**Background**

A marine research group collects ore lumps and loose rock from the deep seabed. It needs a yellow, ball-shaped underwater vehicle that a ship lowers on one cable, that stands on the bottom, and that grips a sample and brings it up.

**Goals**

- Work at 3,000 m, and survive waves that slam its body with 10 kPa near the surface.
- Bring up 1,000 kg in one lift, and keep hold of it if power or data fail.
- Gather from a patch at least 1.4 m across and reach 150 mm below its own footing on level ground. Any one digging edge must press with at least 14 kN.
- Stand level on ground that slopes by 10° in any direction.
- Shift and turn near the bottom with at least 2 kN of horizontal thrust.
- Show the ship both the sample and the ground around it.
- Let the deck crew exchange the gripping tool for another.

**Constraints**

- The ship's armoured cable is 25 mm thick and carries 3,000 V and optical fibre. The vehicle may draw 20.5 kW.
- The cable may snatch with twice the loaded weight.
- With its cable fitting, the vehicle may stand 5.5 m high. In every position of its moving parts it must stay inside a 5 m circle in plan.
- It may weigh 5.5 t on deck without a sample.
- One vehicle is needed a year. It is a premium product: a lost cruise costs more than a better part.
- The maker is a steel fabricator with its own machine shop. It can't pay for hardened steel moulds or press tools for one vehicle, and it has no supply of duplex stainless steel.

The designer's answer:

**A ball that doesn't hold pressure**

At 3,000 m the sea presses with about 30 MPa. A sealed steel sphere of 1,450 mm radius, held to 150 MPa, needs 30 × 1,450 / (2 × 150) = 145 mm of wall. That is about 30 t against a limit of 5.5 t. So the ball is only a flooded skin on an open frame. Oil-filled units stand in the water, and only electronics and instruments get pressure housings.

The skin must survive the waves. I choose six ASA shells, 10 mm thick. Ideal buckling is 2 × 2,200 × (10/1,450)² / 1.63 = 128 kPa; a fifth of that, for real shape errors, is 25 kPa. At 6 mm the same sum gives 9 kPa, which fails. The shells are vacuum-formed over one shared former and trimmed on a router. Three get a notch, so that a leg can fold up. Rolled pipes behind the seams take knocks.

My mass budget is 4.3 t. I size the cable's path for 4.9 t, because weldments grow. With the sample that is 5.9 × 9.81 = 58 kN, or 116 kN in a snatch.

**Standing on a slope**

Three feet always touch. Each leg swings from 10° down to 40° up on a hinge 950 mm from the centre, so its sole moves from 110 mm below to 617 mm above the normal stance. The greatest foot spacing is then about 3.0 m, and 727 / 3,000 gives 13.6° of slope. An ankle joint would sit in the mud, so I bolt the foot on rigidly and let it roll on a curved sole of 240 mm radius.

One cylinder of 80 mm bore works each leg. At 200 bar it pushes with 100 kN on a lever of 319 to 362 mm, which gives 32 to 36 kN m. The worst case is a leg fully up, its sole 1.0 m from the hinge, carrying half the loaded weight: 29 kN m.

Could the legs also lower the tool and save a lift? A 10° slope uses about 530 mm of their 727 mm. What remains can't both dig and raise a sample clear of the ground. The tool gets its own lift.

**Lift and guides**

The lift goes 250 mm down and 750 mm up. Two cylinders, 100 mm bore and 80 mm rod, hang from the crown and pull with 2 × 56 kN. Carriage, grapple and sample weigh about 2.2 t, or 22 kN. One cylinder alone holds that with about 80 bar. Downward I reduce the pressure to 12 bar, which gives 19 kN. The rest of the machine weighs about 3.1 t, or 30 kN. Even if the water carries a quarter of that, 23 kN remain, so the lift won't push it off its feet. Opened tines also press down as they close, on rock with 15 kN or more each, so the lift has to give way upward meanwhile. Whether its valves allow that must be settled before release; if they don't, the lift blocks need relief valves that do.

A single tine can bite with 27 kN, 1.6 m below the middle of the carriage's bushes: 43 kN m. Cylinders on pinned eyes and ball seats can't resist that. Three hollow guide rods, 90 × 56 mm, do, in six greased bronze bushes. I estimate 135 MPa in the rods, still to be tested. They are ground from oversize bar, because mill-finish bar is neither round nor straight enough for 0.3 mm of play.

**Grapple**

A two-jaw clamshell keeps mud better but jams on one large stone. I take six tines on one shared valve, so each closes until it meets rock. The price is that fine sediment washes out between them.

Each tine has a cylinder of 90 mm bore and 40 mm rod, which pulls with 102 kN. Its lever is 89 mm when shut and 150 mm at best, so it gives 9.1 to 15.3 kN m. At the tip, 565 mm from the pivot, that is 16 to 27 kN. In the stalled bite the pivot is pushed outward with 27 kN from the rock and 25 kN from the slanting cylinder, 52 kN in all. A ring 215 mm above the pivots ties all twelve hangers together.

Fully open, the tips stand on a circle of 1.58 m. There they would meet the frame at a high lift, so the controller opens them 15° or more only below 400 mm of lift.

The grapple is painted S355, with 450 HB wear steel for backs and tips. Twelve M20 bolts and one dowel join it to the carriage, so it comes off on deck.

**Moving on the cable**

Two ducted propellers sit 2.1 m apart. Together they push ahead or astern; against each other they turn the machine. Four would also push sideways, but they need nine valve stations and the pack has eight. At 700 rpm a propeller needs about 43 N m; its 20 cm³ motor is rated at 56 N m. I expect 1.25 kN from each. Their bearings run in oil kept 0.24 to 0.42 bar above the sea by a spring-loaded drum, so the shaft seals never see the depth.

The cable socket is pinned to a long fin with twelve holes, 80 mm apart, for trim. Its 36 mm pin bends over half-loads 17.8 mm apart: 58 × 17.8 / 2 = 515 N m, or 114 MPa, and about 230 MPa in a snatch. I want duplex steel for the cylinder, tine and socket pins, but can't get it. They are quenched and tempered 42CrMo4, nickel-plated, with 650 MPa of yield.

**Oil, wires and bottle**

An 18.5 kW motor drives a pump of 45 l/min at 200 bar, which is 15 kW of oil. Six tines closing at 8°/s use about 39 l/min, so the heavy jobs take turns. Every cylinder has counterbalance valves on its barrel, or in a block screwed to it. They lock when power goes or a hose bursts.

The electronics sit in a titanium bottle, 210 mm outside. At the 170 mm seal land the hoop stress is 2 × 30 × 105² / (105² − 85²) = 174 MPa, against about 275 MPa of yield.

Everything that runs to the carriage hangs in bights long enough for the full stroke. The two cable tails have 1.35 m each in loose loops; the furthest trim hole with full swing takes 1.2 m.

**Making one**

The frame is 316: laser-cut plate, sawn box section and bent pipe, welded in a fixture. None of that needs a die of its own. Hinge and pivot bores are cut in line after welding, because welding moves them, and shim packs take up the scatter of the forks. The two identical propellers are investment castings. Cylinders, pump, valves, motors, cameras and lamps are bought.

Assembly starts with the welded frame. Then come legs, thrusters, fin, pipes and drum. The carriage rises from below with its guide rods, and each rod yoke is bolted with the carriage run up to it, then reamed and dowelled. Grapple, power units, bottle and valve pack follow. The shells go on near the end, with four bolts each, and come off the same way for service.

**Check against the brief**

- Depth of 3,000 m: the bottle's wall bears it, with 174 of 275 MPa. Its caps, seals and screw threads and the bought housings are to be pressure-tested.
- Wave slam of 10 kPa: 25 kPa by estimate, to be tested.
- Sample of 1,000 kg: met by the lift's force. The welded structure is to be proof-loaded.
- Holding without power or data: the valves lock by themselves when power goes. When data fail, the controller is to centre them, which locks them too. Their leakage over a whole ascent is to be tested.
- Patch of 1.4 m: met, 1.58 m, below 400 mm of lift.
- Reach of 150 mm: met, 200 mm.
- Digging force of 14 kN: 16 kN at the weakest lever, before friction. Pins and seals may take 13% of it at most, which is to be measured; if they take more, the tine cylinders need a larger bore.
- Slope of 10°: met, 13.6°.
- Thrust of 2 kN: 2.5 kN expected, to be tested.
- View: met by two cameras and four lamps. From 1.0 m up, the side camera's 140° span 2 × 1.0 × tan 70° = 5.5 m of ground, less what the machine itself hides. The tines hide the point between them from the side camera, so the other camera sits inside the grapple's head.
- Tool exchange: twelve bolts, two hoses and four leads have to be undone; to be tried on deck.
- Supply of 20.5 kW: to be measured. With 90% efficiency each in pump and motor, 15 kW of oil draws 18.5 kW, and the 24 V supply adds about 0.4 kW.
- Snatch: the pin bears it, with 230 of 650 MPa. Fin, bolts and crown are to be proof-loaded.
- Height: met, 4.57 m with the legs fully down.
- Plan circle: met, 4.4 m with the legs fully up.
- Mass of 5.5 t: 4.3 t by estimate, to be weighed.
- Price: not costed.

Some weak spots stay open. The alloy pins depend on nickel, grease and the zinc anodes, and no pivot has a seal, so they need a look after every cruise. How long the nickel lasts in gritty bushes has to be tested; if it wears through within a cruise, the pivots must get seals. The drum's lower acetal cover may creep under its spring and cost about 0.02 bar of the oil's margin, which leaves 0.22 bar.

design.py (build123d, millimetres) builds the pieces and their assembly, and ends with product, the parts list, where each made piece names the folder of its shop programs. Its other words: bodies: what moves as one, the first standing still; joins: how the copies of a body hold; joints: a tree, each at 0 in the pose drawn; loops: pins that close a linkage; cables: drawn only; order: each copy with the way it comes from, and how far; show: about six seconds of the product at work; digs: goes into the ground; yearly: how many are made in a year; spec: the ratings, loads, sizes and flows of such a product; drives: what moves each axis; tools: tool points with their payload; balances: it walks, flies, swims or balances; tolerances: datums, sizes and fits that matter, by piece. Part 1 of 4:

FILE: design.py
"""Cable-hung seabed sampler: three hydraulic legs, a six-tine grapple on a lift, two ducted thrusters."""

from functools import cache, reduce
from itertools import product as every
from math import acos, asin, atan2, cos, degrees, hypot, radians, sin, sqrt, tan
from operator import mul

from build123d import *


# ---------------------------------------------------------------- sizes
# A sector is drawn at the front: t runs along +x, r outward along -y, z up.
CORNER_ANGLES = (0, 120, 240)
BAY_ANGLES = (60, 180, 300)
TINE_ANGLES = (30, 90, 150, 210, 270, 330)
SKIN, PLATE, DECK_T, FLANGE, LUG = 8, 10, 12, 15, 20  # plate thicknesses
SCREW_THREAD = 14  # depth of the blind M6 threads
EDGE_BREAK = 0.3  # on the cut edges of the plates and guards that a hand meets
SLIP = 0.4  # play of a tube or boss in the cut hole that it is welded into
CLEAR = {3: 3.2, 4: 4.5, 5: 5.5, 6: 6.6, 8: 9, 10: 11, 12: 13.5, 16: 17.5, 20: 22}

# shells
BODY_R, BODY_Z, RIM_LOW, RIM_HIGH, SEAM = 1450, 1925, -910, 750, 24
SHELL_WALL = 10  # buckles at 25 kPa, and waves slam with 10; formed ASA as stiff as 6 mm of glass laminate
EDGE_AT, EDGE_TURN, EDGE_ROUND = 34, 30, 40  # the sides turn in toward the seam: distance from its middle, angle, radius
FENDER_D, FENDER_WALL, FENDER_R, FENDER_FROM, FENDER_TO = 48.3, 3.2, 1400, -37, 33  # a rolled pipe behind each seam
WINDOW_W, WINDOW_H, WINDOW_CORNER, WINDOW_T, WINDOW_UP = 215, 150, 35, 445, -70
NOTCH_T, NOTCH_TOP, NOTCH_ARCH, NOTCH_KNEE, NOTCH_FLARE = 126, -640, 16, -770, 232
FIXINGS = ((500, 670, 1122), (435, -745, 1098))  # pocket floors from the sphere's centre: t, up, r
POCKET_FLOOR, POCKET_ROOT, POCKET_SLOPE, POCKET_LIP, SHELL_HOLE = 28, 20, 72, 25, 25  # the holes leave 4.5 all round the bolts
SLEEVE_D, SLEEVE_L, SLEEVE_THREAD, SLEEVE_OUT, BRACKET_W, BRACKET_H = 40, 70, 32, 45, 80, 65

# frame
POST, POST_WALL, POST_R = 160, 8, 770
POST_IN, POST_OUT = POST_R - POST / 2, POST_R + POST / 2
RING_TOP, RING_R = 1115, 1165
RING_DRAIN_D, RING_DRAIN_T, RING_DRAIN_R = 160, 540, 670
DECK_TOP, DECK_R = 2660 + DECK_T, 1210
UNIT_R, UNIT_BOLTS = 930, (300, 260)  # power pack, transformer and bottle stand here
HUNG_T, HUNG_R, HUNG_BOLTS = 380, 830, 210  # tanks hang under the decks here
BOND_R = 740  # the frame's earth screw, under the rear deck
PORTHOLE_T, PORTHOLE_R, PORTHOLE_D, PORTHOLE_BOLTS = 715, 770, 92, 124  # far enough out to see the tool under the ring tube
KNEE_TOP, KNEE_BREAK, KNEE_TIP, KNEE_OUT, KNEE_W = 3310, 2850, 35, 150, 128
ANODE_HEIGHTS, FLOOD_D, DRAIN_D, DRAIN_AT = (1500, 2250), 14, 22, 360
HINGE_R, HINGE_Z, HINGE_PIN, HINGE_D, CHEEK_NOSE = 950, 968, 60, 100, 65
CHEEK_IN, CHEEK_OUT, LOCK_T, LOCK_SEAT, LOCK_SEAT_W, HINGE_PIN_L, HINGE_PIN_HEAD = 255, 400, 335, 46, 40, 240, 12
FIXTURE_HOLES = [(-75, -40), (-75, 110), (15, 110)]  # hold the cheeks for boring
TUBE_D, TUBE_WALL, TUBE_AT = 101.6, 5, 810
TUBE_R = (CHEEK_OUT + LUG) * sin(radians(60)) + TUBE_AT * cos(radians(60))
TUBE_HALF = TUBE_AT * sin(radians(60)) - (CHEEK_OUT + LUG) * cos(radians(60))
GUSSET_R, GUSSET_NOSE, GUSSET_IN, GUSSET_OUT = (TUBE_R + TUBE_D / 2 + PLATE / 4) / cos(radians(30)) - TUBE_D / 2, 62, 35, 180

# crown
CROWN_Z, BEAM_H, BEAM_W, BEAM_WALL, BEAM_R = 3855, 160, 100, 6, 470
CROWN_TOP = CROWN_Z + BEAM_H + FLANGE
CROWN_RIB_L, CROWN_RIB_GAP = 180, 90  # a rib to each side of a lift rod
BEAM_HALF = (POST_OUT - PLATE - BEAM_R / 2) / cos(radians(30))
FIN_FRONT, FIN_REAR, FIN_H, FIN_T, FIN_FOOT_W, FIN_FOOT_T = -815, 240, 220, 30, 250, 40
TRIM_D, TRIM_PITCH, TRIM_UP, TRIM_HOLES = 36, 80, 155, range(-9, 3)
FIN_BOLTS = [(x, y) for y in (-600, 330) for x in (-80, 80)]
FIN_FIXTURE_HOLES = [(0, -700), (0, 200)]  # under the fin: they hold its foot and the crown plate while their edges are broken
TAIL_D, TAIL_HOLES = 25, [(-45, 230), (45, 230)]
PIPE_D, PIPE_WALL, PIPE_BEND, PIPE_Z = 12, 1.5, 36, CROWN_Z - LUG - 6
LIFT_PIPE, LIFT_PIPE_Y = (-480, 430, 90, 90), (-190, -150)  # left and right x, left and right drop
THRUSTER_PIPE, THRUSTER_PIPE_Y = (-660, 640, 90, 680), (60, 100, 140)
COMB_X, COMB_SCREWS, COMB_H, COMB_GAP = 50, (-170, 80, 120), 35, 0.5  # a screw between each two pipes
PIPE_PITCH, TWIN_X, TRIPLE_X, PAD_L = 40, (-430, 384), (-590, 590), 50  # clamps at the pipes' ends
SOCKET_JAW, SOCKET_W, SOCKET_THROAT, SOCKET_H = FIN_T + 1, 70, 115, 230  # the throat lets it swing 40 degrees each way

# compensator drum and beacon
DRUM_Y, DRUM_Z, DRUM_D, DRUM_WALL, DRUM_H = -390, 3045, 324, 5, 140
DRUM_FLANGE_D, DRUM_PCD, DRUM_SCREWS, COVER_T = 390, 364, 12, 20
DRUM_FLOOD_Z, DRUM_FLOOD_ANGLES = DRUM_H / 2, (-102, -90, -78)  # flood holes, facing the front post
GASKET, GASKET_SET, SEAT_DEEP, FOLD = 2, 1.7, 4, 45
PISTON_D, PISTON_H, PISTON_WALL, PISTON_DOWN = 290, 110, 6, 30  # 0 down when empty, 51 when full: 3.6 l
SPRING_D, SPRING_WIRE, SPRING_FREE, SPRING_SEAT = 210, 16, 220, 212
PISTON_Z, SPRING_Z = DRUM_H + PLATE - PISTON_DOWN, -PLATE - GASKET_SET - SEAT_DEEP
SPRING_L = PISTON_Z - PLATE - SPRING_Z
CAGE_D, CAGE_H, CAGE_HEAD, CAGE_FLATS, CAGE_THREAD, CAGE_BOLT_L, CAGE_WASHER = 14, 101, 26, 22, 20, 80, (24, 8.4, 2)
CAGE_TIP = COVER_T - SEAT_DEEP + CAGE_H
WELL_D, WELL_DEEP = 30, 66  # its floor meets the cage's washer 1.3 beyond empty
BREATHER_D, BREATHER_Z = 6, 21
SHELF_TOP, COLLAR_W, COLLAR_L, COLLAR_BOLTS = 3150, 440, 360, (384, 300)
BEACON_Y, BEACON_D, BEACON_SCREWS, HOLDER_TOPS = -620, 100, 130, (3330, 3530)
BEACON_HEAD_AT, BEACON_HEAD_SCREWS = Vector(-290, 230), 96  # on the crown, in sight of the ship

# pins, bushes and cylinders
EYE_PIN, EYE_SEAT, EYE_D, EYE_W, EYE_GAP, BOSS_L, SHORT_BOSS_L = 40, 46, 80, 50, 27, 80, 64
PIN_PLAY, RUN_PLAY, PRESS = 0.18, 0.06, 0.09  # in eyes drilled in line, before plating; H8/f7 at the leg hinges; bushes in H7 seats
PIN_HEAD, CAP_D, CAP_T = 8, 50, 6
END_PLAY, END_SHIM, SIDE_SHIM = 0.4, 3, 2  # packs of shim rings, picked on assembly, take up the scatter of a welded fork
STOP_W, STOP_L, STOP_GAP = 14, 24, 0.5  # a block beside the flat of a pin's head
NIPPLE, NIPPLE_PITCH, NIPPLE_THREAD, NIPPLE_ANGLE, GREASE_D, GREASE_GROOVE = 10, 1, 8, 120, 4, (5, 1)  # DIN 71412
CLOSE_IN = 0.1  # a bush's bore shrinks by about this much when it is pressed in
BUSH_FLANGE, BUSH_WALL, BUSH_L = 4, 5, 50
LEG_CYLINDER = dict(bore=80, rod=45, outside=100, shut=645, stroke=320, body=505)
TINE_CYLINDER = dict(bore=90, rod=40, outside=105, shut=475, stroke=200, body=385)
CYLINDER_NECK, CYLINDER_FLOOR, PISTON_L = 70, 100, 50

# legs, from the hinge; feet, from the middle of their flange
LEVER, LEG_W, LEG_ROOT_W, LEG_EYE_W, WING_L, HINGE_TUBE_L = 362, 140, 480, 200, 540, 500
ANCHOR_R, ANCHOR_Z, ANCHOR_UP, ANCHOR_DOWN, STAY_W = 1095, 1840, 220, 160, 80
FOOT_R, FOOT_TILT, FOOT_L, FOOT_W, FOOT_BOLTS = 1528, 37, 310, 256, (200, 204)
SOLE_R, SOLE_AT, FOOT_TUBE_D, FOOT_TUBE_WALL, FOOT_TUBE_L, FOOT_TUBE_AT = 240, Vector(90, -75), 168, 7, 170, (35, -120)
FOOT_Z = SOLE_R - SOLE_AT.rotate(Axis.Z, FOOT_TILT).Y
ANKLE_OUT, ANKLE_IN = (Vector(FOOT_R - HINGE_R, FOOT_Z - HINGE_Z) + Vector(u, FLANGE).rotate(Axis.Z, FOOT_TILT) for u in (95, -95))
SHIN = ANKLE_OUT - Vector(LEVER, 0)
LEG_STRUT = Vector(HINGE_R + LEVER - ANCHOR_R, HINGE_Z - ANCHOR_Z)

# tool lift
LIFT_X, LIFT_EYE_Z, LIFT_ROD = 425, 4090, 80
LIFT_DOWN, LIFT_UP, LIFT_BORE, LIFT_OUTSIDE, LIFT_BODY, LIFT_BOLTS = 250, 750, 100, 125, 1280, 130
LIFT_PAD_X, LIFT_PAD_Z, LIFT_BLOCK, LIFT_BLOCK_SCREWS = 85, 1180, (90, 120, 68), (64, 94)
CARRIAGE_Z, CARRIAGE_H, CARRIAGE_X, LOBE_R, RIB_Y, RIB_L, WEB_X = 1400, 400, 520, 76, 230, 880, 230
GUIDE_R, GUIDE_D, GUIDE_BORE, GUIDE_TUBE_D, GUIDE_TUBE_L = 604, 90, 56, 118, 500
GUIDE_PLAY, GUIDE_LEAD, GUIDE_CENTRE = 0.3, 1, 2  # least play in a pressed bush; lead-in and centre cone at each end of a rod
YOKE_T, YOKE_R, YOKE_DOWEL_R, YOKE_SEAT, YOKE_SEAT_D = 125, 745, 780, 14, GUIDE_D + 0.2
GUIDE_SHIM, GUIDE_SHIM_BORE = 2, 70  # a pack on each rod's top, picked on assembly, takes up the 1.5 that rod and frame scatter at worst
YOKE_FIXTURE_HOLES = [(GUIDE_R + 40, -85), (GUIDE_R + 40, 85)]  # hold it for milling
TOOL_D, TOOL_PCD, TOOL_BOLTS, SPIGOT_D, NECK_D, NECK_BORE = 400, 340, 12, 250, 270, 220
DOWEL_D, DOWEL_L, DOWEL_AT = 16, 40, Vector(TOOL_PCD / 2, 0).rotate(Axis.Z, 180 / TOOL_BOLTS)  # the tool fits one way only
CARRIAGE_ANODES, HEAD_ANODE_R = [(-160, -320), (160, -320)], 350

# grapple; tines from their pivot
PIVOT_R, PIVOT_Z, PIVOT_PIN, HANGER_W, HANGER_T, HANGER_IN = 425, 615, 50, 90, 25, 112
HANGER_OUT = HANGER_IN + HANGER_T
HANGER_BOSS_D, PIN_STUB, PIN_STUD, SOCKET_STUD, SPLIT_PIN_D, SPLIT_PIN_AT = 84, (30, 20), 36, 42, 4, 33
HEAD_Z, HEAD_R, HEAD_PIN_Z, BLOCK_D, BLOCK_H, BLOCK_BOLTS, HEAD_PORTHOLE_R = 1290, 500, 1218, 200, 80, 110, 340
HEAD_TOP = HEAD_Z + FLANGE
NECK_H = CARRIAGE_Z - LUG - HEAD_TOP
HEAD_RING_Z, HEAD_RING_R, HEAD_RING_BORE, HEAD_RING_CORNER, HANGER_STEP, HANGER_TAPER = 830, 520, 860, 300, 20, 300
HEAD_RING_FIXTURE_PCD = 980
BRACE_H, WEB_R, WEB_H = 60, 440, 220
NECK_RIB_ANGLE, NECK_RIB_KNEE, NECK_RIB_END = 15, 270, 40
TINE_W, TINE_SIDE_T, BACK_T, BELLY_W, EAR_R = 210, 90, 15, 350, 55
TIP_L, TIP_W, TIP_T, TIP_LAND, TIP_BEVEL = 160, 50, 30, 4, 35
BACK_AT, BACK_R, SIDE_FROM, BACK_FROM, BACK_TO = Vector(-255, -205), 425, 40, 32, -33
TIP_ROOT, TIP_WAY = BACK_AT + Vector(BACK_R + BACK_T - TIP_T, 0).rotate(Axis.Z, BACK_TO), Vector(0, -1).rotate(Axis.Z, BACK_TO)
BELLY_AT, BELLY_R, BELLY_FROM = Vector(-375, -385), 470, 50
BELLY_TO = BACK_TO - 90 + degrees(acos((TIP_ROOT - BELLY_AT).dot(TIP_WAY) / BELLY_R))  # it ends on the tip's root
TINE_ARM = Vector(150, 0).rotate(Axis.Z, 160)
TINE_COVER_AT, TINE_COVER_H, TINE_COVER_T = Vector(EYE_D / 2, 0).rotate(Axis.Z, 110), 46, 10
TINE_CHEEK_L = 150
TINE_VENT_D, TINE_VENTS = 10, [(80, -85), (128, -305)]
TINE_STRUT = TINE_ARM + Vector(0, PIVOT_Z - HEAD_PIN_Z)
PIVOT_TUBE_L = 2 * (HANGER_IN - SIDE_SHIM - END_PLAY - BUSH_FLANGE)

# thrusters, along z from the duct's mouth
THRUSTER_X, THRUSTER_Y, THRUSTER_Z = 1050, -290, 2975
DUCT_D, DUCT_WALL, DUCT_L, DUCT_FOOT, DUCT_BOLTS, SADDLE_H, SADDLE_SPAN = 460, 6, 230, 260, (210, 120), 140, 150
STAND_X, STAND_W, STAND_TOP = THRUSTER_X - DUCT_FOOT - FLANGE, 280, 3065
GUARD_FRONT, GUARD_W, GUARD_Z, GUARD_SLOPE, GUARD_KNEE, GUARD_CURL = -380, 490, 3885, 54, 80, 265
PROP_R, PROP_PITCH, BLADES, HUB_D, HUB_L, HUB_BORE, HUB_Z = 220, 300, 3, 64, 70, 20, -135
BLADE_ROWS = ((20, 30, 19), (60, 58, 14), (110, 120, 10), (170, 204, 7), (225, 284, 6))  # radius, width, thickness
BLADE_EDGE, BLADE_ROOT, BLADE_POSE = 3, 3, (0, 105)
POD_D, POD_Z, POD_L, POD_PCD, POD_COVER_T, POD_SPIGOT = 120, -160, 115, 100, 15, 12
BEARING_BORE, BEARING_D, BEARING_W, BEARING_RING, BEARING_SPAN = 25, 52, 15, 33.6, 40  # 6205
SEAL_BORE, SEAL_D, SEAL_W, SEAL_SHOULDER, SEAL_LEAD, SEAL_LEAD_D = 30, 40, 7, 3, 20, 27  # DIN 3760
SEAT_SHORT, SLEEVE_RING = 0.5, (23.2, 2.2)  # the front bearing's seat ends inside its ring; recess for the sleeve's O-ring
POD_PORT_Z, POD_PLUG_Z, POD_PLUG_ANGLES, PILOT_L = -93, -58, (65, 245), 10
KEY_W, KEY_L, KEY_SUNK, KEY_PROUD = 6, 40, 3.5, 2.8  # DIN 6885 key
SHAFT_STEP, SHAFT_TAIL, SHAFT_THREAD, MOTOR_L = -262, -314, 20, 105

# valve pack and hoods
HOOD_W, HOOD_PITCH, HOOD_Y, HOOD_H, HOOD_DEEP, HOOD_T, HOOD_LIP, HOOD_SCREWS = 260, 315, 950, 235, 190, 3, 45, 180
HOOD_SCREW_Y = HOOD_Y + 30
VALVE_Y, VALVE_L, VALVE_W, VALVE_H, VALVE_BOLTS, VALVE_PITCH = 850, 860, 150, 200, (900, 90), 100

# electronics bottle, along z from the inner face of its connector cap
BOTTLE_D, BOTTLE_BORE, BOTTLE_L, BOTTLE_PCD, BOTTLE_SCREWS, LID_T, LID_SPIGOT = 210, 170, 440, 190, 6, 25, 30
GROOVE_D, GROOVE_W, GROOVES = 163.5, 4.8, (9, 20)
PLUG_R, PLUG_H, PLUG_PITCH, PLUG_THREAD, VENT, JACK = 55, 45, 1.5, 20, 16, 8
PORTS = {"Sensor connector": (22, 20), "Valve connector": (24, 68), "Light connector": (20, 116), "Fibre connector": (14, 158),
         "Mains connector": (18, 236), "Depth gauge": (16, 304)}  # thread, angle: no plug fits another's socket
CRADLE_W, CRADLE_H, CRADLE_T, CRADLE_GAP = 300, 125, 25, 3
EARTH_AT, EARTH_LUG_T = (0, -55), 1.5
TRAY_W, TRAY_L, TRAY_T, TRAY_LIP, TRAY_SCREWS = 140, 350, 2, 32, [(-50, -20), (50, -20)]
TRAY_FLANGE, TRAY_NOTCH, SUPPORT_D, PROBE_AT, PROBE = 20, 8, 165.4, (0, -70), (24, 18, 10)
BOARD_W, BOARD_L, BOARD_T, BOARD_HOLES, BOARD_AT, STANDOFF_D, STANDOFF_H = 120, 200, 1.6, (108, 94), 150, 4.2, 12
MODULES = {"Power supply": (90, 160, 40, 120), "Multiplexer": (80, 100, 25, 260), "Attitude sensor": (50, 40, 22, 325)}  # w, l, h, place
MODULE_INSET = 10

UP = (Align.CENTER, Align.CENTER, Align.MIN)
DOWN = (Align.CENTER, Align.CENTER, Align.MAX)
FROM_X = (Align.MIN, Align.CENTER)
FROM_Y = (Align.CENTER, Align.MIN)


# ---------------------------------------------------------------- sketch helpers
def polar(radius, angle):
    return Vector(radius, 0).rotate(Axis.Z, angle)


def heading(way):
    return degrees(atan2(way.Y, way.X))


def grid(across, along):
    return [(x * across / 2, y * along / 2) for x in (-1, 1) for y in (-1, 1)]


def outline(*corners, broken=fillet):
    """A polygon; a third number rounds that corner."""
    points = [tuple(c)[:2] for c in corners]
    if sum(a[0] * b[1] - a[1] * b[0] for a, b in zip(points, points[1:] + points[:1])) < 0:
        points.reverse()
    with BuildSketch() as sketch:
        Polygon(*points, align=None)
        for x, y, size in (c for c in corners if isinstance(c, tuple) and len(c) == 3):
            broken(sketch.vertices().sort_by_distance((x, y, 0))[0], size)
    return sketch.sketch


def symmetric(*corners):
    """A polygon from the corners on one side of the x axis."""
    return outline(*corners, *[(x, -y, *rest) for x, y, *rest in reversed(corners)])


def section(*corners):
    """Half the section of a turned piece as (diameter, z); a third number chamfers that corner."""
    return Plane.XZ * outline(*[(d / 2, *rest) for d, *rest in corners], broken=chamfer)


def strip(thickness, start, angle, moves):
    """The edge of a bent strip. Its middle line is made of straights and of bends (angle, inside radius)."""
    at, faces = Vector(start), []
    for move in moves:
        half = polar(thickness / 2, angle + 90)
        if isinstance(move, tuple):
            turn, inside = move
            spoke = angle - (90 if turn > 0 else -90)
            centre = at - polar(inside + thickness / 2, spoke)
            arcs = [[centre + polar(r, spoke + turn * k / 2) for k in range(3)] for r in (inside, inside + thickness)]
            ends = [Edge.make_line(arcs[0][k], arcs[1][k]) for k in (0, 2)]
            faces.append(Face(Wire([*(Edge.make_three_point_arc(*a) for a in arcs), *ends])))
            at, angle = centre + polar(inside + thickness / 2, spoke + turn), angle + turn
        else:
            end = at + polar(move, angle)
            faces.append(outline(at - half, end - half, end + half, at + half).face())
            at = end
    with BuildSketch() as sketch:
        add(faces)
    return sketch.sketch


def box_section(width, height, wall):
    with BuildSketch() as sketch:
        RectangleRounded(width, height, 2 * wall)
        RectangleRounded(width - 2 * wall, height - 2 * wall, wall, mode=Mode.SUBTRACT)
    return sketch.sketch


def ring_sector(radius):
    """A third of a ring round the tool shaft, its middle toward -y."""
    with BuildSketch() as sketch:
        Circle(radius)
        Circle(POST_IN, mode=Mode.SUBTRACT)
        add(outline((0, 0), polar(3 * radius, -150), polar(3 * radius, -30)), mode=Mode.INTERSECT)
    return sketch.sketch


def lug_outline(nose, *base):
    """A lug: the corners of its base, anticlockwise, joined by tangents to a nose round the origin."""
    first, last = Vector(base[0]), Vector(base[-1])
    touch = [polar(nose, heading(p) + way * (90 - degrees(asin(nose / p.length)))) for p, way in ((last, 1), (first, -1))]
    sweep_angle = (heading(touch[1]) - heading(touch[0])) % 360
    with BuildSketch() as sketch:
        with BuildLine():
            Polyline(touch[1], *base, touch[0])
            ThreePointArc(touch[0], touch[0].rotate(Axis.Z, sweep_angle / 2), touch[1])
        make_face()
    return sketch.sketch


def plate(shape, thickness, *holes):
    """A flat piece on z = 0; holes are (diameter, places)."""
    with BuildPart() as part:
        with BuildSketch():
            add(shape)
            for diameter, places in holes:
                with Locations(*places):
                    Circle(diameter / 2, mode=Mode.SUBTRACT)
        extrude(amount=thickness)
    return part.part


def dressed(blank):
    """A plate or strap with the outline of its upper and lower face broken."""
    with BuildPart() as part:
        add(blank)
        chamfer([edge for face in part.faces().filter_by(Plane.XY) for edge in face.outer_wire().edges()], EDGE_BREAK)
    return part.part


def oblong(width, height, corner=None):
    return symmetric(*[(x * width / 2, height / 2, *([corner] if corner else [])) for x in (-1, 1)])


def circle_of(diameter, count, start=0):
    return [polar(diameter / 2, start + 360 * k / count) for k in range(count)]


def tube(diameter, wall, length):
    with BuildPart() as part:
        with BuildSketch():
            Circle(diameter / 2)
            Circle(diameter / 2 - wall, mode=Mode.SUBTRACT)
        extrude(amount=length)
    return part.part


CENTRE = [(0, 0)]
POCKETS = [(way * t, up, r) for t, up, r in FIXINGS for way in (-1, 1)]


# ---------------------------------------------------------------- shells, about the sphere's centre, facing +z
def turned_in(depth):
    """One shell's part of the sphere, rounded off toward both seams."""
    crease, slope = sqrt(BODY_R**2 - EDGE_AT**2) - depth / cos(radians(EDGE_TURN)), tan(radians(EDGE_TURN))
    with BuildPart() as edge:
        revolve(section(*[(2 * (crease + run * slope), EDGE_AT + run) for run in (-400, 100)], (2 * (crease + 100 * slope), EDGE_AT - 400)), Axis.Z)
    with BuildPart() as part:
        Sphere(BODY_R - depth, rotation=(90, 0, -90))
        with Locations((0, -80, 850 - depth)):
            Box(1600 + 2 * depth, 1840 + 2 * depth, BODY_R, align=UP, mode=Mode.INTERSECT)
        with Locations(*[Plane((0, 0, 0), x_dir=(-way * sin(radians(30)), 0, -cos(radians(30))), z_dir=(-way * cos(radians(30)), 0, sin(radians(30)))) for way in (-1, 1)]):
            add(edge.part, mode=Mode.SUBTRACT)
        dome = part.faces().filter_by(GeomType.SPHERE).sort_by(SortBy.AREA)[-1]
        fillet(dome.edges().sort_by(SortBy.LENGTH)[-2:], EDGE_ROUND - depth)
    return part.part


@cache
def body_surface(depth):
    """The sphere with one shell's four bolt pockets, at a depth under the outer face."""
    with BuildPart() as pocket:
        with BuildSketch(Plane.XZ):
            with BuildLine():
                floor = Line((0, -depth), (POCKET_FLOOR, -depth))
                root = JernArc(floor @ 1, (1, 0), POCKET_ROOT + depth, POCKET_SLOPE)
                wall = JernArc(root @ 1, root % 1, 1500 + depth, 6)
                Polyline(wall @ 1, (0, (wall @ 1).Y), floor @ 0)
            make_face()
        revolve()
    with BuildPart() as part:
        add(turned_in(depth))
        with Locations(*[Location(p, (0, 0, heading(-Vector(p)))) for p in POCKETS]):
            add(pocket.part, mode=Mode.SUBTRACT)
        fillet(part.edges(Select.LAST).filter_by(GeomType.BSPLINE), POCKET_LIP - depth)
    return part.part


def shell_edge(way, up):
    """A point of the trim line, on the turned-in side."""
    aside = SEAM / 2 + SHELL_WALL
    radius = BODY_R - (EDGE_AT - aside) * tan(radians(EDGE_TURN))
    return way * (sqrt(radius**2 - up**2) * sin(radians(30)) - aside * cos(radians(30))), up


def shell_outline(notched):
    """The trim line of a shell, seen along its middle radius."""
    levels = (RIM_LOW, RIM_LOW / 2, 0, RIM_HIGH / 2, RIM_HIGH)
    with BuildSketch() as sketch:
        with BuildLine():
            for way, (low, high) in every((-1, 1), zip(levels, levels[1:])):
                ThreePointArc(*[shell_edge(way, up) for up in (low, (low + high) / 2, high)])
            for up in (RIM_LOW, RIM_HIGH):
                Line(shell_edge(-1, up), shell_edge(1, up))
        make_face()
        if notched:
            notch = [(NOTCH_FLARE, RIM_LOW), (NOTCH_T, NOTCH_KNEE), (NOTCH_T, NOTCH_TOP)]
            with BuildLine():
                sides = Polyline(*[(-t, up) for t, up in reversed(notch)], *notch)
                ThreePointArc(sides @ 1, (0, NOTCH_TOP + NOTCH_ARCH), sides @ 0)
            make_face(mode=Mode.SUBTRACT)
        fillet(sketch.vertices().filter_by(lambda corner: not levels[1] - 1 < corner.Y < levels[-2] + 1), 20)
        with Locations((-WINDOW_T, WINDOW_UP), (WINDOW_T, WINDOW_UP)):
            RectangleRounded(WINDOW_W, WINDOW_H, WINDOW_CORNER, mode=Mode.SUBTRACT)
    return sketch.sketch


def shell(notched):
    outside, inside = body_surface(0), body_surface(SHELL_WALL)
    with BuildPart() as part:
        add(outside)
        add(inside, mode=Mode.SUBTRACT)
        extrude(shell_outline(notched), amount=BODY_R + 50, dir=(0, 0, 1), mode=Mode.INTERSECT)
        with Locations(*POCKETS):
            Cylinder(SHELL_HOLE / 2, 4 * SHELL_WALL, mode=Mode.SUBTRACT)
    return part.part


def make_notched_shell():
    return shell(notched=True)


def make_plain_shell():
    return shell(notched=False)


def make_shell_bracket():  # a wave's 10 kPa bend it with 65 MPa, the 25 kPa that the shell bears with 162
    shape = lug_outline(BRACKET_W / 2 - 5, (-BRACKET_W / 2, -BRACKET_H), (BRACKET_W / 2, -BRACKET_H))
    return plate(shape, LUG, (SLEEVE_D + SLIP, CENTRE))


def make_shell_sleeve():  # tapped M16 from the front
    with BuildPart() as part:
        revolve(section((16, 0), (SLEEVE_D, 0, 1), (SLEEVE_D, -SLEEVE_L, 1), (18, -SLEEVE_L), (18, -SLEEVE_THREAD), (16, -SLEEVE_THREAD)), Axis.Z)
    return part.part


def make_seam_fender():  # takes a knock on two shells' edges into ring and deck; open at both ends
    with BuildPart() as part:
        with BuildSketch(Plane(polar(FENDER_R, FENDER_FROM), x_dir=polar(1, FENDER_FROM), z_dir=polar(1, FENDER_FROM + 90))):
            Circle(FENDER_D / 2)
            Circle(FENDER_D / 2 - FENDER_WALL, mode=Mode.SUBTRACT)
        revolve(axis=Axis.Z, revolution_arc=FENDER_TO - FENDER_FROM)
    return part.part


def fender_notches(z):
    """Where two fenders pass the rim of a ring sector whose far face lies at that height."""
    root = sqrt((FENDER_R - FENDER_D / 2) ** 2 - (z - BODY_Z) ** 2)
    with BuildSketch() as sketch:
        with PolarLocations(root + 100, 2, -120, 120):
            SlotOverall(200, FENDER_D)
    return sketch.sketch


# ---------------------------------------------------------------- frame
def make_post():
    with BuildPart() as part:
        extrude(box_section(POST, POST, POST_WALL), amount=CROWN_Z - RING_TOP)
        with Locations(*[(0, 0, z - RING_TOP) for z in ANODE_HEIGHTS]):  # M8 for the anodes
            Cylinder(4, POST, rotation=(0, 90, 0), mode=Mode.SUBTRACT)
        with Locations(*[(0, -POST / 2, z) for z in flood_heights()]):
            Cylinder(FLOOD_D / 2, 3 * POST_WALL, rotation=(90, 0, 0), mode=Mode.SUBTRACT)
    return part.part


def flood_heights():
    """The posts flood and drain through a hole at each end."""
    return 25, CROWN_Z - RING_TOP - 25


def make_hinge_beam():
    with BuildPart() as part:
        extrude(box_section(POST, POST, POST_WALL), amount=CHEEK_OUT, both=True)
        with Locations(*[(r - POST_R, POST / 2, way * YOKE_T) for r in (YOKE_R, YOKE_DOWEL_R) for way in (-1, 1)]):  # room for the yoke's bolts and the reamer
            Cylinder(CLEAR[16] / 2, 3 * POST_WALL, rotation=(90, 0, 0), mode=Mode.SUBTRACT)
        with Locations(*[(0, -POST / 2, way * DRAIN_AT) for way in (-1, 1)]):  # it drains and is rinsed here
            Cylinder(DRAIN_D / 2, 3 * POST_WALL, rotation=(90, 0, 0), mode=Mode.SUBTRACT)
    return part.part


def cheek(back):
    top = RING_TOP - DECK_T - HINGE_Z
    return lug_outline(CHEEK_NOSE, (40, top), (back - HINGE_R, top), (back - HINGE_R, -CHEEK_NOSE))


def make_inner_cheek():
    return plate(cheek(POST_OUT), LUG, (HINGE_PIN, CENTRE), (CLEAR[6], FIXTURE_HOLES))


def make_outer_cheek():  # the 40 mm hole vents beam and ring tube
    return dressed(plate(cheek(POST_IN), LUG, (HINGE_PIN, CENTRE), (CLEAR[6], FIXTURE_HOLES), (40, [(TUBE_AT - HINGE_R - 20, TUBE_D / 2)])))


def make_hinge_sleeve():
    length = CHEEK_OUT - CHEEK_IN - LUG
    with BuildPart() as part:
        revolve(section((HINGE_PIN + SLIP, 0, 1), (HINGE_D, 0, 3), (HINGE_D, length, 3), (HINGE_PIN + SLIP, length, 1)), Axis.Z)
        with Locations(Plane.YZ.offset(HINGE_D / 2) * Pos(0, LOCK_T - CHEEK_IN - LUG)):
            Hole(CLEAR[16] / 2, HINGE_D / 2)
            Box(HINGE_D, LOCK_SEAT_W, HINGE_D / 2 - LOCK_SEAT, align=DOWN, mode=Mode.SUBTRACT)
    return part.part


def make_ring_tube():
    with BuildPart() as part:
        with BuildSketch():
            Circle(TUBE_D / 2)
            Circle(TUBE_D / 2 - TUBE_WALL, mode=Mode.SUBTRACT)
        extrude(amount=TUBE_HALF + TUBE_D, both=True)
        for way in (-1, 1):
            split(bisect_by=Plane((0, 0, way * TUBE_HALF), z_dir=(-sin(radians(60)), 0, way * cos(radians(60)))), keep=Keep.BOTTOM)
        with Locations(*[(0, -TUBE_D / 2, way * DRAIN_AT) for way in (-1, 1)]):  # it drains and is rinsed here
            Cylinder(DRAIN_D / 2, 4 * TUBE_WALL, rotation=(90, 0, 0), mode=Mode.SUBTRACT)
    return part.part


def make_seam_gusset():
    """It hooks round the ring tube, which passes at a slant, and props the lower ring's rim."""
    top = RING_TOP - DECK_T - HINGE_Z
    with BuildSketch() as shape:
        add(lug_outline(GUSSET_NOSE, (GUSSET_OUT, top), (-GUSSET_IN, top), (-GUSSET_IN, -GUSSET_NOSE)))
        with Locations((-TUBE_D / 2, 0)):
            SlotCenterToCenter(TUBE_D, TUBE_D + SLIP, mode=Mode.SUBTRACT)
    return plate(shape.sketch, PLATE)


def make_lower_ring():
    unit_holes = [Vector(-way * UNIT_BOLTS[0] / 2, -UNIT_R + k * UNIT_BOLTS[1] / 2).rotate(Axis.Z, way * 60) for way in (-1, 1) for k in (-1, 1)]
    with BuildPart() as part:
        with BuildSketch():
            add(ring_sector(RING_R))
            add(fender_notches(RING_TOP - DECK_T), mode=Mode.SUBTRACT)
            with PolarLocations(UNIT_R, 2, -150, 240):  # water runs off under the units
                Circle(130, mode=Mode.SUBTRACT)
            with Locations((0, -RING_R)):  # the leg folds up into this gap
                RectangleRounded(420, 440, 40, mode=Mode.SUBTRACT)
            with Locations((-RING_DRAIN_T, -RING_DRAIN_R), (RING_DRAIN_T, -RING_DRAIN_R)):
                Circle(RING_DRAIN_D / 2, mode=Mode.SUBTRACT)
            with Locations((-PORTHOLE_T, -PORTHOLE_R), (PORTHOLE_T, -PORTHOLE_R)):
                Circle(PORTHOLE_D / 2, mode=Mode.SUBTRACT)
                with GridLocations(PORTHOLE_BOLTS, 0, 2, 1):
                    Circle(4, mode=Mode.SUBTRACT)
            with Locations(*unit_holes, (-YOKE_T, -YOKE_R), (YOKE_T, -YOKE_R)):
                Circle(6, mode=Mode.SUBTRACT)
            with Locations((-YOKE_T, -YOKE_DOWEL_R), (YOKE_T, -YOKE_DOWEL_R)):
                Circle(DOWEL_D / 2, mode=Mode.SUBTRACT)
        extrude(amount=DECK_T)
    return part.part


TANK_HOLES = [(way * HUNG_T + x, y - HUNG_R) for way in (-1, 1) for x, y in grid(HUNG_BOLTS, HUNG_BOLTS)]


def deck():
    """The top deck between two posts"""
    with BuildSketch() as sketch:
        add(ring_sector(DECK_R))
        add(fender_notches(DECK_TOP), mode=Mode.SUBTRACT)
        for way in (-1, 1):
            with Locations(Rot(0, 0, way * 60)):
                with Locations((0, -POST_OUT)):
                    Rectangle(POST, 2 * POST, align=FROM_Y, mode=Mode.SUBTRACT)
                with Locations((-way * YOKE_T, -YOKE_R)):
                    Circle(6, mode=Mode.SUBTRACT)
                with Locations((-way * YOKE_T, -YOKE_DOWEL_R)):
                    Circle(DOWEL_D / 2, mode=Mode.SUBTRACT)
        with Locations(*TANK_HOLES):
            Circle(5, mode=Mode.SUBTRACT)
        with Locations(*[polar(DECK_R - 95, angle) for angle in (-144, -135, -100, -90, -80, -45, -36)]):  # air escapes here
            Circle(55, mode=Mode.SUBTRACT)
    return sketch.sketch


def make_side_deck():  # a sling reaches pump or transformer through the hatch
    with BuildSketch() as shape:
        add(deck())
        with Locations((0, -UNIT_R - 20)):
            RectangleRounded(440, 160, 50, mode=Mode.SUBTRACT)
    return dressed(plate(shape.sketch, DECK_T))


def make_rear_deck():
    valve_holes = [(x, y - VALVE_Y) for x, y in grid(*VALVE_BOLTS)]
    hood_holes = [(k * HOOD_PITCH + way * HOOD_SCREWS / 2, -HOOD_SCREW_Y) for k in (-1, 0, 1) for way in (-1, 1)]
    return dressed(plate(deck(), DECK_T, (10, valve_holes), (8, hood_holes), (6, [(0, -BOND_R)]), (140, [(k * 170, -VALVE_Y) for k in (-1, 0, 1)])))


def make_knee_cheek():
    return plate(outline((0, 0), (KNEE_OUT, 0), (KNEE_OUT, KNEE_BREAK - DECK_TOP), (KNEE_TIP, KNEE_TOP - DECK_TOP), (0, KNEE_TOP - DECK_TOP)), SKIN)


KNEE_SLOPE = Vector(KNEE_TIP - KNEE_OUT, KNEE_TOP - KNEE_BREAK)


def make_knee_slope():
    return dressed(plate(symmetric((0, KNEE_W / 2), (KNEE_SLOPE.length, KNEE_W / 2)), SKIN))


def make_knee_face():
    height = KNEE_BREAK - DECK_TOP
    return plate(symmetric((0, KNEE_W / 2), (height, KNEE_W / 2)), SKIN, (16, [(height - 30, -35), (height - 30, 35)]))


HANDLE_D, HANDLE_BEND, HANDLE = 14, 35, (-60, 60, 65, 65)


def hoop(diameter, wall, bend, left, right, left_drop, right_drop):
    """Rod or pipe along x with both ends bent down."""
    with BuildPart() as part:
        with BuildLine():
            FilletPolyline((left, 0, -left_drop), (left, 0, 0), (right, 0, 0), (right, 0, -right_drop), radius=bend)
        with BuildSketch(Plane((left, 0, -left_drop))):
            Circle(diameter / 2)
            if wall:
                Circle(diameter / 2 - wall, mode=Mode.SUBTRACT)
        sweep()
    return part.part


def make_handle():
    return hoop(HANDLE_D, 0, HANDLE_BEND, *HANDLE)


HOSE_HOOP_R, HOSE_HOOP_Z, HOSE_HOOP_H, HOSE_HOOP_BEND = 1360, 1975, 450, 100  # the hoses round the frame are lashed here
HOSE_HOOP = (0, HOSE_HOOP_H, HOSE_HOOP_R - POST_OUT, HOSE_HOOP_R - POST_OUT)


def make_hose_hoop():
    return hoop(HANDLE_D, 0, HOSE_HOOP_BEND, *HOSE_HOOP)


def make_anchor_lug():
    root = POST_OUT - ANCHOR_R
    return plate(lug_outline(50, (root + STAY_W, ANCHOR_UP), (root, ANCHOR_UP), (root, -ANCHOR_DOWN), (root + STAY_W, -ANCHOR_DOWN)), LUG, (EYE_PIN, CENTRE),
                 (130, [(root + 105, 15)]))


def make_anchor_stay():  # leads the lugs' couple into the post's side walls
    return plate(symmetric((0, POST / 2 - 5), (STAY_W, POST / 2 - 5, 20)), LUG)


# ---------------------------------------------------------------- crown
def make_crown_beam():
    with BuildPart() as part:
        extrude(box_section(BEAM_W, BEAM_H, BEAM_WALL), amount=BEAM_HALF + BEAM_W, both=True)
        for way in (-1, 1):
            split(bisect_by=Plane((0, 0, way * BEAM_HALF), z_dir=(sin(radians(30)), 0, way * cos(radians(30)))), keep=Keep.BOTTOM)
    return part.part


def make_corner_plate():  # the holes flood the beams
    return plate(oblong(BEAM_H, 230), PLATE, (10, [(20 - BEAM_H / 2, -60), (20 - BEAM_H / 2, 60)]))


def make_crown_eye():
    return plate(symmetric((0, 75), (95, 75, 30), (135, 35, 30)), LUG, (60, [(65, 0)]))


def triangle(inradius, corner):
    """The crown's triangle, its corners cut off at a radius."""
    half = (2 * inradius - corner) * tan(radians(30))
    return outline(*[Vector(way * half, -corner).rotate(Axis.Z, a) for a in CORNER_ANGLES for way in (-1, 1)])


def make_crown_plate():
    with BuildSketch() as shape:
        add(triangle(BEAM_R + 20, POST_OUT - 20))
        with Locations((0, -190)):  # under the fin's foot
            SlotOverall(690, 210, rotation=90, mode=Mode.SUBTRACT)
    return dressed(plate(shape.sketch, FLANGE, (104, [(-LIFT_X, 0), (LIFT_X, 0)]), (CLEAR[20], FIN_BOLTS), (30, [*TAIL_HOLES, BEACON_HEAD_AT]),
                         (8, [BEACON_HEAD_AT + p for p in circle_of(BEACON_HEAD_SCREWS, 2)]), (CLEAR[6], FIN_FIXTURE_HOLES)))


def make_crown_rib():  # leads a lift lug's pull into the beam
    return plate(outline((0, 0), (-CROWN_RIB_L, 0), (-CROWN_RIB_L, -PLATE), (-PLATE, 2 * BEAM_WALL - BEAM_H), (0, 2 * BEAM_WALL - BEAM_H)), PLATE)


def make_crown_tie():
    with BuildSketch() as shape:
        with Locations((0, FIN_BOLTS[0][1])):
            Rectangle(160, FIN_BOLTS[2][1] - FIN_BOLTS[0][1], align=FROM_Y)
            RectangleRounded(400, 120, 15)
        with Locations((0, FIN_BOLTS[2][1] + 40)):
            RectangleRounded(560, 200, 15)
    screws = [(way * COMB_X, y) for way in (-1, 1) for y in COMB_SCREWS]
    return dressed(plate(shape.sketch, LUG, (CLEAR[20], FIN_BOLTS), (TAIL_D, TAIL_HOLES), (8, screws)))


SPACER_D, SPACER_WALL = 42.4, 5


def make_crown_spacer():
    return tube(SPACER_D, SPACER_WALL, BEAM_H)


def make_fin_foot():
    shape = outline(*[(way * FIN_FOOT_W / 2, y, 10) for way, y in ((-1, FIN_FRONT - 15), (1, FIN_FRONT - 15), (1, FIN_BOLTS[2][1] + 50), (-1, FIN_BOLTS[2][1] + 50))])
    return dressed(plate(shape, FIN_FOOT_T, (CLEAR[20], FIN_BOLTS), (TAIL_D, TAIL_HOLES), (CLEAR[6], FIN_FIXTURE_HOLES)))


def make_fin():
    shape = outline((-FIN_REAR, 0), (-FIN_FRONT, 0), (-FIN_FRONT, FIN_H, 10), (-FIN_REAR, FIN_H, 10))
    return plate(shape, FIN_T, (TRIM_D, [(-k * TRIM_PITCH, TRIM_UP) for k in TRIM_HOLES]))


def make_lift_lug():
    return plate(lug_outline(55, (-110, CROWN_TOP - LIFT_EYE_Z), (110, CROWN_TOP - LIFT_EYE_Z)), LUG, (EYE_D + SLIP, CENTRE))


def make_lift_pipe():
    return hoop(PIPE_D, PIPE_WALL, PIPE_BEND, *LIFT_PIPE)


def make_thruster_pipe():
    return hoop(PIPE_D, PIPE_WALL, PIPE_BEND, *THRUSTER_PIPE)


def comb(pipes, screws):
    """Presses pipes against the plate above them, and gives enough to grip each; y = 0 is the pipes' level."""
    top = PIPE_D / 2 - COMB_GAP
    with BuildPart() as part:
        with BuildSketch():
            with Locations((-(screws[0] + screws[-1]) / 2, top - COMB_H / 2)):
                RectangleRounded(screws[-1] - screws[0] + 2 * PIPE_PITCH, COMB_H, 3)
            with Locations(*[(-y, PIPE_D) for y in pipes]):
                SlotCenterToCenter(2 * PIPE_D, PIPE_D, rotation=90, mode=Mode.SUBTRACT)
        extrude(amount=LUG)
        with Locations(*[(-y, 0, LUG / 2) for y in screws]):
            Cylinder(CLEAR[8] / 2, 2 * COMB_H, rotation=(90, 0, 0), mode=Mode.SUBTRACT)
    return part.part


def row(count):
    return [(k - (count - 1) / 2) * PIPE_PITCH for k in range(count)]


def make_pipe_comb():
    return comb(LIFT_PIPE_Y + THRUSTER_PIPE_Y, COMB_SCREWS)


def make_twin_clamp():
    return comb(row(2), row(1))


def make_triple_clamp():
    return comb(row(3), row(2))


def clamp_pad(pipes):
    """Welded under a crown beam, +x outward."""
    half = pipes * PIPE_PITCH / 2 - 5
    return plate(symmetric((-LUG / 2, half), (PAD_L - LUG / 2, half)), LUG, (8, [(0, y) for y in row(pipes - 1)]))

def make_twin_pad():
    return clamp_pad(2)


def make_triple_pad():
    return clamp_pad(3)


# ---------------------------------------------------------------- guards and thrusters
def guard_root(y):
    """Where the crown beam's outer face lies at that y."""
    return (BEAM_R + BEAM_W / 2 + y * sin(radians(30))) / cos(radians(30))


def guard_path():
    slope = radians(GUARD_SLOPE)
    touch = polar(GUARD_CURL + PLATE / 2, 90 - GUARD_SLOPE)
    rise = GUARD_Z - THRUSTER_Z - touch.Y
    setback = (GUARD_KNEE + PLATE / 2) * tan(slope / 2)
    start = guard_root(GUARD_FRONT) - THRUSTER_X
    moves = [touch.X - rise / tan(slope) - setback - start, (-GUARD_SLOPE, GUARD_KNEE), rise / sin(slope) - setback,
             (GUARD_SLOPE - 180, GUARD_CURL), THRUSTER_X - STAND_X]
    return PLATE, (start, GUARD_Z - THRUSTER_Z), 0, moves


def make_right_guard():  # no machine holds the rolled strap: its edges are broken with a hand grinder
    front, rear = (guard_root(y) - THRUSTER_X for y in (GUARD_FRONT, GUARD_FRONT + GUARD_W))
    with BuildPart() as part:
        extrude(strip(*guard_path()), amount=GUARD_W / 2, both=True)
        with BuildSketch(Plane.XZ.offset(THRUSTER_Z - GUARD_Z)):
            add(outline((front, GUARD_W / 2), (front, -GUARD_W / 2), (rear, -GUARD_W / 2)))
        extrude(amount=PLATE, both=True, mode=Mode.SUBTRACT)
        chamfer(part.faces().filter_by(Plane.XY).edges().filter_by(lambda edge: edge.length > 2 * PLATE), EDGE_BREAK)
    return part.part


def make_left_guard():
    right = make_right_guard()
    with BuildPart() as part:
        add(right)
        mirror(about=Plane.XY, mode=Mode.REPLACE)
    return part.part


def make_thruster_stand():
    shape = outline(*[(way * STAND_W / 2, z - THRUSTER_Z, *corner) for way, z, *corner in ((-1, DECK_TOP), (1, DECK_TOP), (1, STAND_TOP, 10), (-1, STAND_TOP, 10))])
    return plate(shape, FLANGE, (CLEAR[12], grid(*DUCT_BOLTS)))


def make_stand_rib():
    return plate(outline((0, 0), (75, 0), (75, THRUSTER_Z - DECK_TOP, 20), (0, STAND_TOP - DECK_TOP - 20)), PLATE)


def make_duct():
    blank = tube(DUCT_D, DUCT_WALL, DUCT_L)
    with BuildPart() as part:
        add(blank)
        chamfer(part.edges().filter_by(GeomType.CIRCLE), EDGE_BREAK)
    return part.part


def make_duct_nub():
    return plate(outline((-20, 0), (20, 0), (14, 28, 5), (-14, 28, 5)), FLANGE)


def make_duct_saddle():
    with BuildPart() as part:
        with BuildSketch():
            with Locations((-DUCT_FOOT, 0)):
                Rectangle(DUCT_FOOT / 2, SADDLE_H, align=FROM_X)
            Circle(DUCT_D / 2, mode=Mode.SUBTRACT)
        extrude(amount=PLATE)
    return part.part


def make_duct_web():
    reach = DUCT_FOOT - sqrt((DUCT_D / 2) ** 2 - (SADDLE_H / 2 - PLATE) ** 2)
    return plate(symmetric((0, SADDLE_SPAN / 2), (reach, SADDLE_SPAN / 2)), PLATE, (10, [(reach / 2, 0)]))


def make_duct_foot():
    return plate(oblong(DUCT_BOLTS[0] + 40, DUCT_BOLTS[1] + 50, 10), FLANGE, (12, grid(*DUCT_BOLTS)))


def make_strut():
    tip = sqrt((DUCT_D / 2 - DUCT_WALL) ** 2 - (SKIN / 2) ** 2)
    return plate(symmetric((POD_D / 2, 30), (tip, 22)), SKIN)


POD_SEAT = POD_SPIGOT + 2 * BEARING_W + BEARING_SPAN + 0.2


def make_pod():
    with BuildPart() as part:
        revolve(section((BEARING_D, 0, 1), (POD_D, 0, 1), (POD_D, -POD_L, 1), (BEARING_D, -POD_L, 1), (BEARING_D, PILOT_L + 1 - POD_L),
                        (45, PILOT_L + 1 - POD_L), (45, -POD_SEAT), (BEARING_D, -POD_SEAT)), Axis.Z)
        for face in (Plane.XY, Plane((0, 0, -POD_L), x_dir=(1, 0, 0), z_dir=(0, 0, -1))):
            with Locations(face), Locations(*circle_of(POD_PCD, 4, 45)):
                add(tapped_hole(6, SCREW_THREAD), mode=Mode.SUBTRACT)
        with Locations(POD_PORT, *POD_PLUGS):
            add(nipple_hole(POD_D / 2), mode=Mode.SUBTRACT)
    return part.part


POD_PORT = Pos(-POD_D / 2, 0, POD_PORT_Z) * Rot(0, -90, 0)  # for the oil from the drum
# Between the bearings: oil is pumped in at the lower plug until it runs clear from the upper one; water is let off at the lower.
POD_PLUGS = [Rot(0, 0, angle) * Pos(POD_D / 2, 0, POD_PLUG_Z) * Rot(0, 90, 0) for angle in POD_PLUG_ANGLES]
POD_GROOVE_D, POD_GROOVE_W = 48, 3.3


def make_pod_cover():
    """Its one seal has the pod's oil on one side and the sea on the other, and so bears only the drum's 0.4 bar at any depth"""
    spigot, near, far = BEARING_D - 0.05, (POD_GROOVE_W - POD_SPIGOT) / 2, (-POD_GROOVE_W - POD_SPIGOT) / 2
    shoulder = POD_COVER_T - SEAL_SHOULDER
    with BuildPart() as part:
        revolve(section((SEAL_BORE + 3, POD_COVER_T, 0.5), (POD_D, POD_COVER_T, 3), (POD_D, 0, 0.5), (spigot, 0), (spigot, near), (POD_GROOVE_D, near),
                        (POD_GROOVE_D, far), (spigot, far), (spigot, -POD_SPIGOT, 0.5), (44, -POD_SPIGOT), (44, shoulder - SEAL_W - 2),
                        (SEAL_D, shoulder - SEAL_W - 2, 1), (SEAL_D, shoulder), (SEAL_BORE + 3, shoulder)), Axis.Z)
        with Locations(*circle_of(POD_PCD, 4, 45)):
            Hole(CLEAR[6] / 2)
    return part.part


COLLAR_Z = POD_Z - POD_SPIGOT - BEARING_W
KEY_Z, TAIL_KEY_Z = HUB_Z + HUB_L / 2, (SHAFT_STEP + SHAFT_TAIL) / 2


def make_propeller_shaft():
    nose, seat_end = HUB_Z + HUB_L, COLLAR_Z + BEARING_W - SEAT_SHORT
    with BuildPart() as part:
        revolve(section((0, nose + SHAFT_THREAD), (16, nose + SHAFT_THREAD, 1.5), (16, nose - 1), (13, nose - 1), (13, nose - 5),
                        (HUB_BORE - 0.03, nose - 5, 0.5), (HUB_BORE - 0.03, seat_end), (BEARING_BORE + 0.01, seat_end, 0.5), (BEARING_BORE + 0.01, COLLAR_Z),
                        (31, COLLAR_Z), (31, COLLAR_Z - BEARING_SPAN), (BEARING_BORE + 0.01, COLLAR_Z - BEARING_SPAN),
                        (BEARING_BORE + 0.01, SHAFT_STEP, 1), (HUB_BORE - 0.03, SHAFT_STEP), (HUB_BORE - 0.03, SHAFT_TAIL, 1), (0, SHAFT_TAIL)), Axis.Z)
        with BuildSketch(Plane.YZ.offset(HUB_BORE / 2 - KEY_SUNK)), Locations((0, KEY_Z), (0, TAIL_KEY_Z)):  # for propeller and motor
            SlotOverall(KEY_L, KEY_W, rotation=90)
        extrude(amount=KEY_W, mode=Mode.SUBTRACT)
    return part.part


TRACK_L = HUB_Z - COLLAR_Z - BEARING_W


def seal_sleeve(track):
    lead = (track - SEAL_LEAD_D) / 2 / tan(radians(SEAL_LEAD))
    recess, deep = SLEEVE_RING
    with BuildPart() as part:
        revolve(section((recess, 0), (track, 0, 0.3), (track, TRACK_L - lead), (SEAL_LEAD_D, TRACK_L), (HUB_BORE, TRACK_L, 0.5), (HUB_BORE, deep), (recess, deep)), Axis.Z)
    return part.part


def make_seal_sleeve():
    """The seal's ground track, with a cone that opens the lip. It goes on after the bearing, and the propeller's nut clamps it"""
    return seal_sleeve(SEAL_BORE)


def blade_chord(radius, width):
    """From the middle of a blade section to its leading edge."""
    return Vector(width / 2, PROP_PITCH * degrees(atan2(width / 2, max(radius, HUB_D / 2))) / 360)


def make_propeller():
    with BuildPart() as blade:
        for radius, width, thickness in BLADE_ROWS:
            edge, blunt = blade_chord(radius, width), Vector(0, BLADE_EDGE / 2)
            with BuildSketch(Plane.YZ.offset(radius)):
                with BuildLine():
                    for way in (-1, 1):
                        Bezier(blunt * way - edge, (0, way * (thickness - BLADE_EDGE / 2)), blunt * way + edge)
                        Line(edge * way - blunt, edge * way + blunt)
                make_face()
        loft()
        Cylinder(PROP_R, 2 * HUB_L, rotation=(0, 0, 180), mode=Mode.INTERSECT)
    with BuildPart() as part:
        Cylinder(HUB_D / 2, HUB_L, rotation=(0, 0, 60))
        with PolarLocations(0, BLADES):
            add(blade.part)
        fillet([edge for edge in part.edges(Select.NEW) if abs(edge.center().Z) < HUB_L / 4 and hypot(edge.center().X, edge.center().Y) < HUB_D], BLADE_ROOT)
        Hole(HUB_BORE / 2)
        Box(HUB_BORE / 2 + KEY_PROUD, KEY_W, HUB_L, align=(Align.MIN, Align.CENTER, Align.CENTER), mode=Mode.SUBTRACT)
    return part.part


# ---------------------------------------------------------------- pins, bushes and bosses
PITCH = {3: 0.5, 4: 0.7, 5: 0.8, 6: 1, 8: 1.25, 10: 1.5, 12: 1.75, 16: 2, 20: 2.5}
TAP_DRILL = {3: 2.5, 4: 3.3, 5: 4.2, 6: 5, 8: 6.8, 10: 8.5, 12: 10.2, 16: 14, 20: 17.5}


def drilled_depth(size, depth):
    """To the point of the drill under a blind thread."""
    return depth + 3 * PITCH[size] + 0.3 * TAP_DRILL[size]


def tapped_hole(size, depth):
    core, full = TAP_DRILL[size], depth + 3 * PITCH[size]
    with BuildPart() as part:
        revolve(section((0, 0), (size, 0), (size, -depth), (core, -depth), (core, -full), (0, -drilled_depth(size, depth))), Axis.Z)
    return part.part


def nipple_hole(depth):
    """A drilling with a fine thread in its mouth."""
    with BuildPart() as part:
        Cylinder((NIPPLE - NIPPLE_PITCH) / 2, depth, align=DOWN)
        Cylinder(NIPPLE / 2, NIPPLE_THREAD, align=DOWN)
    return part.part


PIN_THREAD = 24
ROD_GRIP, SHORT_GRIP, ANCHOR_GRIP = (2 * (EYE_GAP + side) for side in (BOSS_L, SHORT_BOSS_L, LUG))
HANGER_GRIP = 2 * HANGER_OUT
PIVOT_GRIP = HANGER_GRIP + 2 * PLATE


def pin_blank(size, grip, stud=0, flat=True, shim=END_SHIM):
    """A headed pin about its middle. It may end in an M20 stud; the flat on its head lies against a stop, so that only the bush turns."""
    head, end = -grip / 2, grip / 2 + shim + END_PLAY
    tail = [(16, end), (16, end + 5), (20, end + 5), (20, end + stud, 2)] if stud else []
    with BuildPart() as part:
        revolve(section((0, head - PIN_HEAD), (size + 10, head - PIN_HEAD, 1), (size + 10, head), (size - PIN_PLAY, head), (size - PIN_PLAY, end, 1),
                        *tail, (0, end + stud)), Axis.Z)
        if flat:
            split(bisect_by=Plane.YZ.offset(size / 2), keep=Keep.BOTTOM)
    return part.part


def pin(grip):
    """For a cylinder's eye; tapped M12 for its cap."""
    blank = pin_blank(EYE_PIN, grip)
    with BuildPart() as part:
        add(blank)
        with Locations((0, 0, grip / 2 + END_SHIM + END_PLAY)):
            add(tapped_hole(12, PIN_THREAD), mode=Mode.SUBTRACT)
    return part.part


def make_rod_pin():
    return pin(ROD_GRIP)


def make_short_pin():  # with cap and bolt it passes between a tine's hangers
    return pin(SHORT_GRIP)


def make_anchor_pin():
    return pin(ANCHOR_GRIP)


def make_head_pin():  # a cylinder's 127 kN bend it with 250 MPa
    return pin(HANGER_GRIP)


STUB_END, GREASE_OUT = -PIVOT_GRIP / 2 - PIN_HEAD - PIN_STUB[1], BUSH_L + GREASE_D / 2 - PIVOT_TUBE_L / 2
GREASE_DEEP = GREASE_OUT + GREASE_D - STUB_END


def make_tine_pin():
    """Grease goes in at the stub on its head, comes out between the bushes, and drives the silt out of both."""
    blank = pin_blank(PIVOT_PIN, PIVOT_GRIP, PIN_STUD)
    with BuildPart() as part:
        add(blank)
        revolve(section((0, STUB_END), (PIN_STUB[0], STUB_END, 1), (PIN_STUB[0], STUB_END + PIN_STUB[1]), (0, STUB_END + PIN_STUB[1])), Axis.Z)
        with Locations(Pos(0, 0, STUB_END) * Rot(180, 0, 0)):
            add(nipple_hole(GREASE_DEEP), mode=Mode.SUBTRACT)
        with Locations(Plane.YZ * Pos(0, GREASE_OUT)):
            Cylinder(GREASE_D / 2, PIVOT_PIN, align=UP, mode=Mode.SUBTRACT)
    return part.part


def make_socket_pin():  # machine and payload, 58 kN, bend it with 115 MPa, a snatch of 2 g with 230; a nut and a split pin keep it
    blank = pin_blank(TRIM_D, SOCKET_W, SOCKET_STUD, flat=False, shim=0)
    with BuildPart() as part:
        add(blank)
        with Locations(Plane.YZ * Pos(0, SOCKET_W / 2 + END_PLAY + SPLIT_PIN_AT)):
            Hole(SPLIT_PIN_D / 2)
    return part.part


def make_pin_stop():
    return plate(symmetric((0, STOP_L / 2), (STOP_W, STOP_L / 2, 4)), PIN_HEAD)


def washer(outside, bore, thickness):
    return tube(outside, (outside - bore) / 2, thickness)


def make_pin_cap():
    return washer(CAP_D, CLEAR[12], CAP_T)


def make_pivot_cap():
    return washer(PIVOT_PIN + 10, CLEAR[20] - 1, CAP_T)


LOCK_THREAD = 30


def make_hinge_pin():
    """The head stops it at depth, its flats turn the locking thread to the bolt, and a puller screws into its end."""
    size, head = HINGE_PIN - RUN_PLAY, HINGE_PIN + 10
    with BuildPart() as part:
        revolve(section((0, -HINGE_PIN_HEAD), (head, -HINGE_PIN_HEAD, 1), (head, 0), (size, 0), (size, HINGE_PIN_L, 1), (0, HINGE_PIN_L)), Axis.Z)
        Box(HINGE_PIN, 2 * head, 3 * HINGE_PIN_L, mode=Mode.INTERSECT)
        with Locations(Plane.YZ.offset(HINGE_PIN / 2) * Pos(0, CHEEK_OUT + LUG - LOCK_T), Pos(0, 0, -HINGE_PIN_HEAD) * Rot(180, 0, 0)):
            add(tapped_hole(16, LOCK_THREAD), mode=Mode.SUBTRACT)
    return part.part


def grease_way(bore):
    """A groove round a bush's bore, and the hole that feeds it from +x."""
    width, depth = GREASE_GROOVE
    with BuildPart() as part:
        Cylinder(bore / 2 + depth, width, rotation=(0, 0, 180))
        Cylinder(GREASE_D / 2, bore, rotation=(0, 90, 0), align=UP)
    return part.part


def bush(size, play=0, grooved=False):
    """A flanged bush; z = 0 is the face that it is pressed against."""
    bore, seat, rim = size + play + CLOSE_IN, size + 2 * BUSH_WALL + PRESS, size + 24
    with BuildPart() as part:
        revolve(section((bore, BUSH_FLANGE, 1), (rim, BUSH_FLANGE, 0.5), (rim, 0), (seat, 0), (seat, -BUSH_L, 1), (bore, -BUSH_L, 0.5)), Axis.Z)
        if grooved:
            with Locations((0, 0, -BUSH_L / 2)):
                add(grease_way(bore), mode=Mode.SUBTRACT)
    return part.part


def make_hinge_bush():
    return bush(HINGE_PIN, grooved=True)


def make_tine_bush():
    return bush(PIVOT_PIN)


def make_guide_bush():  # runs on a ground rod; its play takes up the bow and spacing of the three
    return bush(GUIDE_D, GUIDE_PLAY)
